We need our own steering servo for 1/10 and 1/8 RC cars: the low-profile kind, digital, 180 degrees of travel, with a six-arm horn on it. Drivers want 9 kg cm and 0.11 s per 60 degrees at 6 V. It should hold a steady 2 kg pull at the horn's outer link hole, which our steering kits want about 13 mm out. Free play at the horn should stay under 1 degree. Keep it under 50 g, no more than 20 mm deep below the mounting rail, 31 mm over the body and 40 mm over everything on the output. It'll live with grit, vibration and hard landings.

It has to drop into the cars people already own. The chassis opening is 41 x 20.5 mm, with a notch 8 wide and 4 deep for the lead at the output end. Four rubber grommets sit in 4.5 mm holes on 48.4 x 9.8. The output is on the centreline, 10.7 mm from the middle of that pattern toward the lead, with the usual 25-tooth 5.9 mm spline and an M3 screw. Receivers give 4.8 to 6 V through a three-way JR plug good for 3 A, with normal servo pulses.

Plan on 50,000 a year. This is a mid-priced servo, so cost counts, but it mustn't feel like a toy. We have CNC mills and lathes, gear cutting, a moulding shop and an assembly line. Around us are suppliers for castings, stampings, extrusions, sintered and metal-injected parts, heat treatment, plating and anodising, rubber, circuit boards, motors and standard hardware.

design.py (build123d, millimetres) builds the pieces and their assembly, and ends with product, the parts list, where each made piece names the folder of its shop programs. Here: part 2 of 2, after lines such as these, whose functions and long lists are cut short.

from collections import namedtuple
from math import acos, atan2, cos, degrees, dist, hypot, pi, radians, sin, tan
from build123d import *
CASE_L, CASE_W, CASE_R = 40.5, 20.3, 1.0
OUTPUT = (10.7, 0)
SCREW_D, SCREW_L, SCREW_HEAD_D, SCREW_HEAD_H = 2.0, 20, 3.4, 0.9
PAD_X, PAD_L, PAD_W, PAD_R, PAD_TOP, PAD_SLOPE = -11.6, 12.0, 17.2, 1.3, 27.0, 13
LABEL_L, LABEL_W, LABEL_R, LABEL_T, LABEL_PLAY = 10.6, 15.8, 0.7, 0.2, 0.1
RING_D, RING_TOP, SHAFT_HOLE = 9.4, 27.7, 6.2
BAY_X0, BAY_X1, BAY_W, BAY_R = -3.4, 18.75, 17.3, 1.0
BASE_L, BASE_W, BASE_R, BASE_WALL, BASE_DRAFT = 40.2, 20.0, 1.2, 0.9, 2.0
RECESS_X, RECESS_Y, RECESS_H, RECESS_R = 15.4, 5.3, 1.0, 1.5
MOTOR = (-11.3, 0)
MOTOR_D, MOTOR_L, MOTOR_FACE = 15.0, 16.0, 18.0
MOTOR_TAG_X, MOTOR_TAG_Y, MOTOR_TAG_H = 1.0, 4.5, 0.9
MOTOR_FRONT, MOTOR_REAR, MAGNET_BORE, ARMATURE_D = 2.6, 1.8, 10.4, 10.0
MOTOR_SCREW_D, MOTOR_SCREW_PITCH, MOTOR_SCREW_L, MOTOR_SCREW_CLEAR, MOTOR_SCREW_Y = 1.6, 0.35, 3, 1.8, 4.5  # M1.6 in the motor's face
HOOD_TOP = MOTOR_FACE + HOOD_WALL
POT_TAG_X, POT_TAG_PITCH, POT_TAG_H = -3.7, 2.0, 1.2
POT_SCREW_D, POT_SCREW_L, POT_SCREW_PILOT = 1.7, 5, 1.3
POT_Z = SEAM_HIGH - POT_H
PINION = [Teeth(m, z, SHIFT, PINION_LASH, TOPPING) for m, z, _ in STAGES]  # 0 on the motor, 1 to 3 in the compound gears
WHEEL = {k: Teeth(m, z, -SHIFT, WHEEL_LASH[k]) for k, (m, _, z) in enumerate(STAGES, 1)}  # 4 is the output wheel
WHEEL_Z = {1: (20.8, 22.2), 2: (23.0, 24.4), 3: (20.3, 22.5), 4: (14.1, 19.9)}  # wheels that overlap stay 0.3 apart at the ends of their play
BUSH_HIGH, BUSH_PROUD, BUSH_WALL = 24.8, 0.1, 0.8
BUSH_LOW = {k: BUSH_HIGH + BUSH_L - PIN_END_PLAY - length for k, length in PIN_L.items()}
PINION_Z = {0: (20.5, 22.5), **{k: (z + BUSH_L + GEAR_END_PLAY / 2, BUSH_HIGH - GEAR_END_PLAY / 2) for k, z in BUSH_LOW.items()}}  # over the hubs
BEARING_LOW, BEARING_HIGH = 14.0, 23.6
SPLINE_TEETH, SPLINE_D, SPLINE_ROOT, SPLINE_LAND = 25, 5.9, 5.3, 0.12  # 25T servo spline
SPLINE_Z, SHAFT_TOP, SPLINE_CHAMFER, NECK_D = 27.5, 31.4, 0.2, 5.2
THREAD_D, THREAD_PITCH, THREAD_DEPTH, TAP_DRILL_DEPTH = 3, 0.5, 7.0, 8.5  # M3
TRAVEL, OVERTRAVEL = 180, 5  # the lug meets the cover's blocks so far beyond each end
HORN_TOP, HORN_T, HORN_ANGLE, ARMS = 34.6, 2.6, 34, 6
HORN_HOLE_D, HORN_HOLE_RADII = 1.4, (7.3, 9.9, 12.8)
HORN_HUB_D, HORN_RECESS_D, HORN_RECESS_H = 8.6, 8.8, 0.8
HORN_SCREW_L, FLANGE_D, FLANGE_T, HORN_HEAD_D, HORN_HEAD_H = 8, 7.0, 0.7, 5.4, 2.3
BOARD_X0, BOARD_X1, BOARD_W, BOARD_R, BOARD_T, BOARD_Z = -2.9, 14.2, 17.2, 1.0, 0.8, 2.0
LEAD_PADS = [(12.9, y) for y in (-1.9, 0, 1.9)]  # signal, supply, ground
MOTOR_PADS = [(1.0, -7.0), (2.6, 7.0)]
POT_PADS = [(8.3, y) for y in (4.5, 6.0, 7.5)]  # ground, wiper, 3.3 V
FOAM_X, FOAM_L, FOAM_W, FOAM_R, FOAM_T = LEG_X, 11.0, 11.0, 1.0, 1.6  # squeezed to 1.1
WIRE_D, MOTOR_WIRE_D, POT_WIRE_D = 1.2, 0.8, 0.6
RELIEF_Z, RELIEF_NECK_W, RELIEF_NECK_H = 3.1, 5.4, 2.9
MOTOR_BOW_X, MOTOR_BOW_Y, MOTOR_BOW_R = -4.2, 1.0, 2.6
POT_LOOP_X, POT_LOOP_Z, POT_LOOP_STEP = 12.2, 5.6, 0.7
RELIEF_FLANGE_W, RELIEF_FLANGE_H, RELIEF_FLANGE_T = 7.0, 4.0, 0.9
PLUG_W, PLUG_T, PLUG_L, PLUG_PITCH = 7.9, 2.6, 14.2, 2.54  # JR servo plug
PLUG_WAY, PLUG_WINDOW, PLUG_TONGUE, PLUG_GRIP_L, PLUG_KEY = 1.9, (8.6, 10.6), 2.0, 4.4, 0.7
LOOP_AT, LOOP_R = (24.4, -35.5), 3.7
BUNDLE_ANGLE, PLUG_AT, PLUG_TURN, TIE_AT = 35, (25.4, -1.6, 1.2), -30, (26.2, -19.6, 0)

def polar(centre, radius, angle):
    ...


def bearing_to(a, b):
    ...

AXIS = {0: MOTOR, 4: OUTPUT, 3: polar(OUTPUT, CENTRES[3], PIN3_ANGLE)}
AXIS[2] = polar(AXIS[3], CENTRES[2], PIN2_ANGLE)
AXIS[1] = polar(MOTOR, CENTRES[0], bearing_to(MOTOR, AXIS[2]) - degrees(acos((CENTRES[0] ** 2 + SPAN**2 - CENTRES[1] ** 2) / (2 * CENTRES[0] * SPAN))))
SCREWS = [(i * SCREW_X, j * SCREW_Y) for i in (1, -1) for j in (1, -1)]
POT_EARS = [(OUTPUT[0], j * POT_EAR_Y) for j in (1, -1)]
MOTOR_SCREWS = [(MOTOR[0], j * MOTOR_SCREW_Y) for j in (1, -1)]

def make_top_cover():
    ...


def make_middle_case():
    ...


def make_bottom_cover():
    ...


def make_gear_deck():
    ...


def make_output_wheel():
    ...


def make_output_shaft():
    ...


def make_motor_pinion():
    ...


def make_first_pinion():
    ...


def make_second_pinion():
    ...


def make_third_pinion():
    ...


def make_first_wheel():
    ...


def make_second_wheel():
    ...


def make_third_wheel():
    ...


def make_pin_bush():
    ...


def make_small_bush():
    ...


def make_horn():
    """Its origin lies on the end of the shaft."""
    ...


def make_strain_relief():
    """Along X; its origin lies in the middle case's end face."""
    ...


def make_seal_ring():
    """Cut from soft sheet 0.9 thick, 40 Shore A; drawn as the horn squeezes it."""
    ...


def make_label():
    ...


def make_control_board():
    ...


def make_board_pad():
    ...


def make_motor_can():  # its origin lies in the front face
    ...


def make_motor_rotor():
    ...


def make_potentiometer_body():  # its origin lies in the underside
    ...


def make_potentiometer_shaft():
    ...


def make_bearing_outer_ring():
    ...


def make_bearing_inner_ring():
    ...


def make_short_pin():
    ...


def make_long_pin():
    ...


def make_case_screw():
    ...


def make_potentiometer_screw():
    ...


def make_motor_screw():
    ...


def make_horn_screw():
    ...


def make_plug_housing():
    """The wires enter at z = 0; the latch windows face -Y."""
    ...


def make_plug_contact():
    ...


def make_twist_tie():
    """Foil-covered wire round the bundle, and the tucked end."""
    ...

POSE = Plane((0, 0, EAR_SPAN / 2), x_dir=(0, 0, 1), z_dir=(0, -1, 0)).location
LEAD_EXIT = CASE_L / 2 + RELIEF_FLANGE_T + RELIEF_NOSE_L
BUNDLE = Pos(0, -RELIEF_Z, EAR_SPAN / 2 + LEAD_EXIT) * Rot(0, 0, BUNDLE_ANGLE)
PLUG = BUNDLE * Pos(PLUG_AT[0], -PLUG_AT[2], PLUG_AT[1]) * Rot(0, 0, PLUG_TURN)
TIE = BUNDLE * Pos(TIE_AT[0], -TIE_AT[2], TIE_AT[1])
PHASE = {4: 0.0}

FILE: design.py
for stage in (3, 2, 1, 0):
    line = bearing_to(AXIS[stage + 1], AXIS[stage])
    PHASE[stage] = line + 180 - (0.5 - (line - PHASE[stage + 1]) * WHEEL[stage + 1].count / 360) * 360 / PINION[stage].count
SPLINE_PITCH = 360 / SPLINE_TEETH
HORN_PHASE = min((n * SPLINE_PITCH for n in range(SPLINE_TEETH)), key=lambda a: abs(a % (360 / ARMS) - HORN_ANGLE))


def on_axis(k, z, turn=0.0):
    return POSE * Pos(*AXIS[k], z) * Rot(0, 0, turn)


def upturned(k, z, turn=0.0):
    return on_axis(k, z, turn) * Rot(180, 0, 0)


def spot(x, y, z, frame=POSE):
    return [round(c, 3) for c in (frame * Pos(x, y, z)).position]


def way(x, y, z, frame=POSE):
    return [round(c, 4) for c in ((frame * Pos(x, y, z)).position - frame.position).normalized()]


def loop(radius, angles):
    return [(*polar(LOOP_AT, radius, a), 0, 0, WIRE_D) for a in angles]


LEAD_PATH = [
    *[(*p, WIRE_D) for p in [(0.5, 2.6, 0, 40), (2.2, 4.9, 0, 15), (5.2, 6.1, 0, 0), (9.2, 5.4, 0, 0), (13.7, 2.3, 0, 0), (18.6, -2.9, 0, 0), (22.3, -9.6, 0, 0), (23.8, -15.6, 0, 0), (24.0, -19.6, 0, 0), (23.3, -23.4, 0, 0), (21.2, -29.2, 0, 0)]],
    *loop(LOOP_R + WIRE_D + 0.1, (170, 215, 262, 310, 358)),
    *[(*p, WIRE_D) for p in [(28.8, -27.5, 0, 0), (28.4, -22.4, 0, 0), (28.4, -17.0, 0, 0), (29.2, -11.5, -1.8, 25), (30.6, -4.8, -5.6, 55), (31.5, 1.8, -7.4, 72), (31.1, 4.6, -6.3, 72), (30.3, 5.7, -3.7, 72), (29.4, 4.6, -1.1, 72), (29.1, 1.8, 0, 72), (28.6, -5.0, 0.3, 50), (27.5, -11.5, 0.3, 20), (27.1, -17.0, 0, 0), (27.1, -22.4, 0, 0), (27.5, -27.5, 0, 0)]],
    *loop(LOOP_R, (358, 310, 262, 215, 170)),
    (22.5, -29.6, 0, 0, WIRE_D), (24.6, -23.6, 0, 0, WIRE_D), (25.3, -19.6, 0, 0, WIRE_D), (25.4, -15.0, 0.1, -10, WIRE_D), (25.4, -9.0, 0.7, -65, 1.7),
]


def lead_wire(n):
    """Wire n of the lead (-1 signal, 0 supply, 1 ground), from its pad on the board to its contact in the plug."""
    middle = [Vector(0, 0, 0), *[Vector(u, -w, v) for u, v, w, _, _ in LEAD_PATH], Vector(PLUG_AT[0], -PLUG_AT[2], PLUG_AT[1])]
    points = [Vector(spot(LEAD_EXIT, n * WIRE_D, RELIEF_Z))]
    for before, here, after, (*_, twist, pitch) in zip(middle, middle[1:], middle[2:], LEAD_PATH):
        along, side = (after - before).normalized(), Vector(sin(radians(twist)), -cos(radians(twist)), 0)
        points.append(Vector(spot(*(here - (side - along * side.dot(along)).normalized() * n * pitch), BUNDLE)))
    points.append(Vector(spot(n * PLUG_PITCH, 0, 0, PLUG)))
    free = [["case", list(b), list(((c - b).normalized() + (b - a).normalized()).normalized())] for a, b, c in zip(points, points[1:], points[2:])]
    inside = [(*LEAD_PADS[n + 1], BOARD_Z + BOARD_T + WIRE_D / 2), (BAY_X1 - RELIEF_FLANGE_T - 0.5, n * WIRE_D, RELIEF_Z), (LEAD_EXIT, n * WIRE_D, RELIEF_Z)]
    return [*[["case", spot(*p), way(1, 0, 0)] for p in inside], *free, *[["case", spot(n * PLUG_PITCH, 0, z, PLUG), way(0, 0, 1, PLUG)] for z in (0, PLUG_GRIP_L)]]


def motor_wire(side):  # under the board and the motor's rear end; its bow lets the board be lifted out and turned over
    (x, y), z, tag = MOTOR_PADS[side > 0], BOARD_Z - MOTOR_WIRE_D / 2 - 0.05, (MOTOR[0] + MOTOR_TAG_X + 0.15, side * MOTOR_TAG_Y)
    path = [((x, y), (-1, 0)), ((MOTOR_BOW_X + MOTOR_BOW_R, (y + side * MOTOR_BOW_Y) / 2), (0, -side)), ((MOTOR_BOW_X, side * MOTOR_BOW_Y), (-1, 0)), (tag, (-1, 0))]
    return [["case", spot(*point, z), way(*along, 0)] for point, along in path]


def potentiometer_wire(n):  # its loop lets the board be soldered outside the case, and lifted out again
    (x, y), tag_y, z = POT_PADS[n + 1], n * POT_TAG_PITCH, POT_LOOP_Z - n * POT_LOOP_STEP
    path = [((x, y, BOARD_Z + BOARD_T), (0, 0, 1)), ((POT_LOOP_X, y, z), (1, 0, 0)), ((POT_LOOP_X + (y - tag_y) / 2, (y + tag_y) / 2, z), (0, -1, 0)),
            ((POT_LOOP_X, tag_y, z), (-1, 0, 0)), ((OUTPUT[0] + POT_TAG_X, tag_y, POT_Z - POT_TAG_H), (-1, 0, 0.5))]
    return [["case", spot(*point), way(*along)] for point, along in path]


if __name__ == "__main__":
    outer_ring, inner_ring, pin_bush, small_bush, short_pin = make_bearing_outer_ring(), make_bearing_inner_ring(), make_pin_bush(), make_small_bush(), make_short_pin()
    case_screw, motor_screw, pot_screw, contact = make_case_screw(), make_motor_screw(), make_potentiometer_screw(), make_plug_contact()
    assembly = Compound(children=[
        POSE * make_middle_case(),  # Middle case-1
        POSE * make_top_cover(),  # Top cover-1
        POSE * make_bottom_cover(),  # Bottom cover-1
        POSE * make_gear_deck(),  # Gear deck-1
        POSE * Pos(PAD_X, 0, PAD_TOP - LABEL_T) * make_label(),  # Label-1
        on_axis(4, RING_TOP) * make_seal_ring(),  # Seal ring-1
        *[POSE * Pos(*p, RECESS_H) * Rot(180, 0, 0) * case_screw for p in SCREWS],  # Case screw
        on_axis(0, MOTOR_FACE) * make_motor_can(),  # Motor can-1
        on_axis(0, MOTOR_FACE) * make_motor_rotor(),  # Motor rotor-1
        *[POSE * Pos(*p, HOOD_TOP) * motor_screw for p in MOTOR_SCREWS],  # Motor screw
        on_axis(0, PINION_Z[0][0], PHASE[0]) * make_motor_pinion(),  # Motor pinion-1
        upturned(1, WHEEL_Z[1][1], PHASE[1]) * make_first_wheel(),  # First wheel-1
        on_axis(1, PINION_Z[1][0], PHASE[1]) * make_first_pinion(),  # First pinion-1
        on_axis(2, WHEEL_Z[2][0], PHASE[2]) * make_second_wheel(),  # Second wheel-1
        upturned(2, PINION_Z[2][1], PHASE[2]) * make_second_pinion(),  # Second pinion-1
        on_axis(3, WHEEL_Z[3][0], PHASE[3]) * make_third_wheel(),  # Third wheel-1
        upturned(3, PINION_Z[3][1], PHASE[3]) * make_third_pinion(),  # Third pinion-1
        *[on_axis(k, BUSH_LOW[k]) * short_pin for k in (1, 2)],  # Short pin
        on_axis(3, BUSH_LOW[3]) * make_long_pin(),  # Long pin-1
        *[on_axis(3, z) * pin_bush for z in (BUSH_LOW[3], BUSH_HIGH)],  # Pin bush
        *[on_axis(k, z) * small_bush for z in (BUSH_LOW[1], BUSH_HIGH) for k in (1, 2)],  # Small bush
        on_axis(4, 0) * make_output_wheel(),  # Output wheel-1
        on_axis(4, 0) * make_output_shaft(),  # Output shaft-1
        *[on_axis(4, z) * outer_ring for z in (BEARING_LOW, BEARING_HIGH)],  # Bearing outer ring
        *[on_axis(4, z) * inner_ring for z in (BEARING_LOW, BEARING_HIGH)],  # Bearing inner ring
        on_axis(4, SHAFT_TOP, HORN_PHASE) * make_horn(),  # Horn-1
        on_axis(4, HORN_TOP - HORN_RECESS_H, 45) * make_horn_screw(),  # Horn screw-1
        on_axis(4, POT_Z) * make_potentiometer_body(),  # Potentiometer body-1
        on_axis(4, POT_Z) * make_potentiometer_shaft(),  # Potentiometer shaft-1
        *[POSE * Pos(*p, POT_Z) * Rot(180, 0, 0) * pot_screw for p in POT_EARS],  # Potentiometer screw
        POSE * Pos(0, 0, BOARD_Z) * make_control_board(),  # Control board-1
        POSE * Pos(FOAM_X, 0, BASE_WALL) * make_board_pad(),  # Board pad-1
        POSE * Pos(CASE_L / 2, 0, RELIEF_Z) * make_strain_relief(),  # Strain relief-1
        PLUG * make_plug_housing(),  # Plug housing-1
        *[PLUG * Pos(n * PLUG_PITCH, 0) * contact for n in (-1, 0, 1)],  # Plug contact
        TIE * make_twist_tie(),  # Twist tie-1
    ])

    TOP, BOTTOM = way(0, 0, 1), way(0, 0, -1)
    MOTOR_NAME = "brushed DC servo motor 15 x 16 with knurled shaft 1.2 and two M1.6 holes at 9, 6 V, 15000 rpm, 8.5 mN m and 2.5 A at stall"
    POT_NAME = "servo potentiometer 5k linear, 220 deg, flatted shaft 3"
    BEARING_NAME = "ball bearing MR106, 6 x 10 x 2.5"
    PLUG_NAME = "JR servo plug, 3 ways at 2.54, crimp contacts, 3 A"
    GEAR_BODY = {0: "motor", 1: "first gear", 2: "second gear", 3: "third gear", 4: "output"}
    PINION_COPY = {0: "Motor pinion-1", 1: "First pinion-1", 2: "Second pinion-1", 3: "Third pinion-1"}
    WHEEL_COPY = {1: "First wheel-1", 2: "Second wheel-1", 3: "Third wheel-1", 4: "Output wheel-1"}
    CASE_SCREWS = [f"Case screw-{n}" for n in (1, 2, 3, 4)]
    CONTACTS = [f"Plug contact-{n}" for n in (1, 2, 3)]
    NYLON, BLACK = "PA6-GF30", "#2e2d2e plastic"

    product = {
        "name": "Low-profile digital servo",
        "yearly": 50000,
        "pieces": {
            "Top cover": {"folder": "top_cover", "material": NYLON, "finish": BLACK},
            "Middle case": {"folder": "middle_case", "material": "aluminium 6063-T6", "finish": "#e62a38 anodised aluminium"},
            "Bottom cover": {"folder": "bottom_cover", "material": NYLON, "finish": BLACK},
            "Gear deck": {"folder": "gear_deck", "material": NYLON, "finish": BLACK},
            "Horn": {"folder": "horn", "material": NYLON, "finish": "#3c3b3c plastic"},
            "Strain relief": {"folder": "strain_relief", "material": "rubber EPDM", "finish": "black rubber"},
            "Label": {"folder": "label", "material": "PET", "finish": "#f4512c plastic"},
            "Seal ring": {"folder": "seal_ring", "material": "rubber EPDM", "finish": "black rubber"},
            "Output wheel": {"folder": "output_wheel", "material": "case-hardening steel 16MnCr5", "finish": "steel"},
            "Output shaft": {"folder": "output_shaft", "material": "stainless steel 316", "finish": "stainless steel", "threads": [{"male": False, "d": THREAD_D, "pitch": THREAD_PITCH, "from": [0, 0, SHAFT_TOP], "to": [0, 0, SHAFT_TOP - THREAD_DEPTH]}]},
            "First wheel": {"folder": "first_wheel", "material": "aluminium 7075-T6", "finish": "#77756e anodised aluminium"},
            "Second wheel": {"folder": "second_wheel", "material": "case-hardening steel 16MnCr5", "finish": "steel"},
            "Third wheel": {"folder": "third_wheel", "material": "case-hardening steel 16MnCr5", "finish": "steel"},
            "Motor pinion": {"folder": "motor_pinion", "material": "brass C360", "finish": "brass"},
            "First pinion": {"folder": "first_pinion", "material": "case-hardening steel 16MnCr5", "finish": "steel"},
            "Second pinion": {"folder": "second_pinion", "material": "case-hardening steel 16MnCr5", "finish": "steel"},
            "Third pinion": {"folder": "third_pinion", "material": "case-hardening steel 16MnCr5", "finish": "steel"},
            "Pin bush": {"folder": "pin_bush", "material": "brass C360", "finish": "brass"},
            "Small bush": {"folder": "small_bush", "material": "brass C360", "finish": "brass"},
            "Control board": {"folder": "control_board", "material": "FR4", "finish": "green plastic"},
            "Board pad": {"folder": "board_pad", "material": "foam", "finish": "dark grey foam"},
            "Motor can": {"bought": MOTOR_NAME, "material": "steel", "finish": "zinc steel", "grams": 11.5, "threads": [{"male": False, "d": MOTOR_SCREW_D, "pitch": MOTOR_SCREW_PITCH, "from": [0, y, 0], "to": [0, y, -MOTOR_FRONT]} for _, y in MOTOR_SCREWS]},
            "Motor rotor": {"bought": MOTOR_NAME, "material": "steel", "finish": "steel", "grams": 4.5},
            "Potentiometer body": {"bought": POT_NAME, "material": "PBT", "finish": "black plastic", "grams": 0.8},
            "Potentiometer shaft": {"bought": POT_NAME, "material": "acetal", "finish": "black plastic", "grams": 0.2},
            "Bearing outer ring": {"bought": BEARING_NAME, "material": "bearing steel", "finish": "ground steel", "grams": 0.45},
            "Bearing inner ring": {"bought": BEARING_NAME, "material": "bearing steel", "finish": "ground steel", "grams": 0.2},
            "Short pin": {"bought": "hardened needle roller 1.2 x 7.4", "material": "bearing steel", "finish": "ground steel", "grams": 0.07},
            "Long pin": {"bought": "hardened needle roller 1.5 x 13.8, DIN 5402", "material": "bearing steel", "finish": "ground steel", "grams": 0.19},
            "Motor screw": {"bought": "ISO7045 M1.6x3", "finish": "zinc steel"},
            "Case screw": {"bought": "thread-forming screw for plastics 2 x 20, low pan head, cross recess", "material": "steel", "finish": "blackened steel", "grams": 0.5, "threads": [{"male": True, "d": SCREW_D, "pitch": -0.6, "from": [0, 0, -SCREW_L / 2], "to": [0, 0, -SCREW_L]}]},
            "Potentiometer screw": {"bought": "thread-forming screw for plastics 1.7 x 5, pan head, cross recess", "material": "steel", "finish": "zinc steel", "grams": 0.14, "threads": [{"male": True, "d": POT_SCREW_D, "pitch": -0.5, "from": [0, 0, 0], "to": [0, 0, -POT_SCREW_L]}]},
            "Horn screw": {"bought": "flanged pan head screw M3 x 8, flange 7, cross recess, with locking patch", "material": "steel", "finish": "blackened steel", "grams": 0.8, "threads": [{"male": True, "d": THREAD_D, "pitch": THREAD_PITCH, "from": [0, 0, 0], "to": [0, 0, -HORN_SCREW_L]}]},
            "Plug housing": {"bought": PLUG_NAME, "material": "PBT", "finish": "#3c3b3c plastic", "grams": 0.25},
            "Plug contact": {"bought": PLUG_NAME, "material": "phosphor bronze", "finish": "#d9cfa8 nickel", "grams": 0.07},
            "Twist tie": {"bought": "twist tie, gold foil on wire", "material": "steel wire in PET foil", "finish": "gold", "grams": 0.1, "flexible": True},
        },
        "bodies": {
            "case": ["Middle case-1"],
            "output": ["Output shaft-1", "Output wheel-1", "Bearing outer ring-1", "Bearing inner ring-2", "Potentiometer shaft-1", "Horn-1", "Horn screw-1"],
            **{GEAR_BODY[k]: [PINION_COPY[k], WHEEL_COPY[k]] for k in (3, 2, 1)},
            "motor": ["Motor rotor-1", "Motor pinion-1"],
        },
        "joins": [
            ["Label-1", "Top cover-1", "glue"],
            ["Seal ring-1", "Top cover-1", "glue"],
            ["Board pad-1", "Bottom cover-1", "glue"],
            ["Motor pinion-1", "Motor rotor-1", "press"],
            *[[PINION_COPY[k], WHEEL_COPY[k], "press"] for k in (1, 2, 3)],
            ["Pin bush-1", "Gear deck-1", "press"],
            ["Pin bush-2", "Top cover-1", "press"],
            *[[f"Small bush-{n}", "Gear deck-1" if n < 3 else "Top cover-1", "press"] for n in (1, 2, 3, 4)],
            ["Bearing inner ring-1", "Gear deck-1", "press"],
            ["Bearing outer ring-2", "Top cover-1", "press"],
            ["Output shaft-1", "Output wheel-1", "press"],
            ["Horn-1", "Output shaft-1", "press"],
        ],
        "joints": [
            # The range is the controller's; the stop lug ends the travel by hand 5 degrees further each way.
            {"name": "output", "type": "hinge", "on": "case", "moves": "output", "at": spot(*OUTPUT, BEARING_HIGH), "axis": TOP, "range": [-TRAVEL / 2, TRAVEL / 2]},
            *[{"name": GEAR_BODY[k], "type": "hinge", "on": "case", "moves": GEAR_BODY[k], "at": spot(*AXIS[k], sum(PINION_Z[k]) / 2), "axis": TOP} for k in (3, 2, 1, 0)],
        ],
        "couples": [{"follows": GEAR_BODY[k], "drive": GEAR_BODY[k + 1], "ratio": -WHEEL[k + 1].count / PINION[k].count, "between": [PINION_COPY[k], WHEEL_COPY[k + 1]]} for k in (3, 2, 1, 0)],
        # After the losses in lead, bridge and gears (0.78): 0.97 N m and 575 degrees a second at 6 V, 0.77 and 455 at 4.8 V.
        "drives": [{"joint": "output", "by": ["Motor can-1", "Motor rotor-1"], "rated": 0.3, "peak": 0.9, "speed": 545, "brake": False}],
        "tools": [{"on": "Horn-1", "at": spot(*polar(OUTPUT, HORN_HOLE_RADII[-1], HORN_PHASE), HORN_TOP), "payload_kg": 2}],
        # Supply rail: 4.8 to 6 V from the receiver by the lead's red and brown wires, 2.4 A at stall; it feeds the H-bridge.
        # Logic rail: 3.3 V, 10 mA, from the regulator on the board; it feeds the controller and the potentiometer.
        # Command: the orange wire, through 1k to a timer input of the controller, which is programmed at TP1.
        # Motor: H-bridge Q1 to Q4, two wires from M1 to its rear tags. The bridge is interlocked: with both commands high it brakes.
        # Gates: R6 and R7 limit the high sides' gate current. The controller's program holds both commands low for 20 microseconds before it brakes or reverses.
        # Reversal: the program first brakes the motor almost to a standstill, or the supply would have to give nearly 5 A.
        # Stall: when the wiper stands still for 3 s under drive, the controller's program cuts the duty to a third.
        # Watchdog: if the program hangs, the controller's timer restarts it; pull-downs hold both commands low, and the bridge off, until it runs again.
        # Potentiometer: three wires to RV1, its wiper to the controller's converter. There is no brake and no stop button.
        "cables": [
            *[{"d": WIRE_D, "finish": f"{colour} plastic", "through": lead_wire(n)} for n, colour in ((-1, "#f98a2e"), (0, "#d8262c"), (1, "#5e2420"))],
            *[{"d": MOTOR_WIRE_D, "finish": f"{colour} plastic", "through": motor_wire(side)} for side, colour in ((1, "red"), (-1, "black"))],
            *[{"d": POT_WIRE_D, "finish": f"{colour} plastic", "through": potentiometer_wire(n)} for n, colour in ((-1, "black"), (0, "white"), (1, "red"))],
        ],
        "order": [
            {"put": ["Middle case-1"]},
            {"group": "deck", "steps": [
                {"put": ["Gear deck-1"]},
                {"put": ["Pin bush-1", "Small bush-1", "Small bush-2"], "from": TOP, "travel": 10},
                {"put": ["Bearing outer ring-1", "Bearing inner ring-1"], "from": TOP, "travel": 10},  # pressed by its inner ring
                {"put": ["Potentiometer body-1", "Potentiometer shaft-1"], "from": BOTTOM, "travel": 20},  # with its three wires on its tags
                {"put": ["Potentiometer screw-1", "Potentiometer screw-2"], "from": BOTTOM, "travel": 12},
                {"group": "motor", "steps": [{"put": ["Motor can-1", "Motor rotor-1"]}, {"put": ["Motor pinion-1"], "from": TOP, "travel": 6}]},
                {"put": ["@motor"], "from": BOTTOM, "travel": 22},
                {"put": ["Motor screw-1", "Motor screw-2"], "from": TOP, "travel": 8},
            ]},
            {"put": ["@deck"], "from": TOP, "travel": 22},  # heat-sink paste between can and saddle is no piece here
            {"put": ["Short pin-1", "Short pin-2", "Long pin-1"], "from": TOP, "travel": 12},
            {"group": "output", "steps": [
                {"put": ["Output wheel-1"]},
                {"put": ["Output shaft-1"], "from": TOP, "travel": 16},  # any of the hexagon's six ways serves
            ]},
            {"put": ["@output"], "from": TOP, "travel": 15},  # with the potentiometer at its middle and the stop lug toward the lead
            # Teeth and pins are greased as they go in; the grease is no piece here
            *[step for k, side in ((1, BOTTOM), (3, TOP), (2, TOP)) for step in (
                {"group": GEAR_BODY[k], "steps": [{"put": [PINION_COPY[k]]}, {"put": [WHEEL_COPY[k]], "from": side, "travel": 6}]},
                {"put": [f"@{GEAR_BODY[k]}"], "from": TOP, "travel": 20},
            )],
            {"group": "top", "steps": [
                {"put": ["Top cover-1"]},
                {"put": ["Pin bush-2", "Small bush-3", "Small bush-4"], "from": BOTTOM, "travel": 16},
                {"put": ["Bearing outer ring-2", "Bearing inner ring-2"], "from": BOTTOM, "travel": 16},  # pressed by its outer ring
            ]},
            # Both covers go on over a thin bead of sealant that stays soft; it is no piece here
            {"put": ["@top"], "from": TOP, "travel": 22},
            # The lead is pushed through the strain relief; all eight wires are soldered from the open underside, in through holes
            {"put": ["Control board-1"], "from": BOTTOM, "travel": 6},
            {"put": ["Strain relief-1"], "from": BOTTOM, "travel": 6},
            {"group": "bottom", "steps": [{"put": ["Bottom cover-1"]}, {"put": ["Board pad-1"], "from": TOP, "travel": 6}]},
            {"put": ["@bottom"], "from": BOTTOM, "travel": 8},
            {"put": CASE_SCREWS, "from": BOTTOM, "travel": 24},
            {"put": ["Label-1"], "from": TOP, "travel": 6},
            {"put": ["Seal ring-1"], "from": TOP, "travel": 6},  # its upper face gets silicone grease
            {"put": ["Horn-1"], "from": TOP, "travel": 6},
            {"put": ["Horn screw-1"], "from": TOP, "travel": 12},
            {"put": ["Plug housing-1", *CONTACTS], "from": way(0, 0, 1, PLUG), "travel": 20},  # it comes crimped on the lead
            {"put": ["Twist tie-1"], "in_place": "wound"},
        ],
        "show": [
            {"move": {"output": 90}, "seconds": 1.2},
            {"move": {"output": -90}, "seconds": 2},
            {"move": {"output": 30}, "seconds": 1.2},
            {"move": {"output": -30}, "seconds": 0.8},
            {"move": {"output": 0}, "seconds": 0.8},
        ],
        "stands": False,
        "mounted": ["Top cover-1"],
        "spec": {
            "grams": 46.9,
            "volts": 6,
            "loads": [{"joint": "output", "newton_metres": 0.9}],
        },
    }
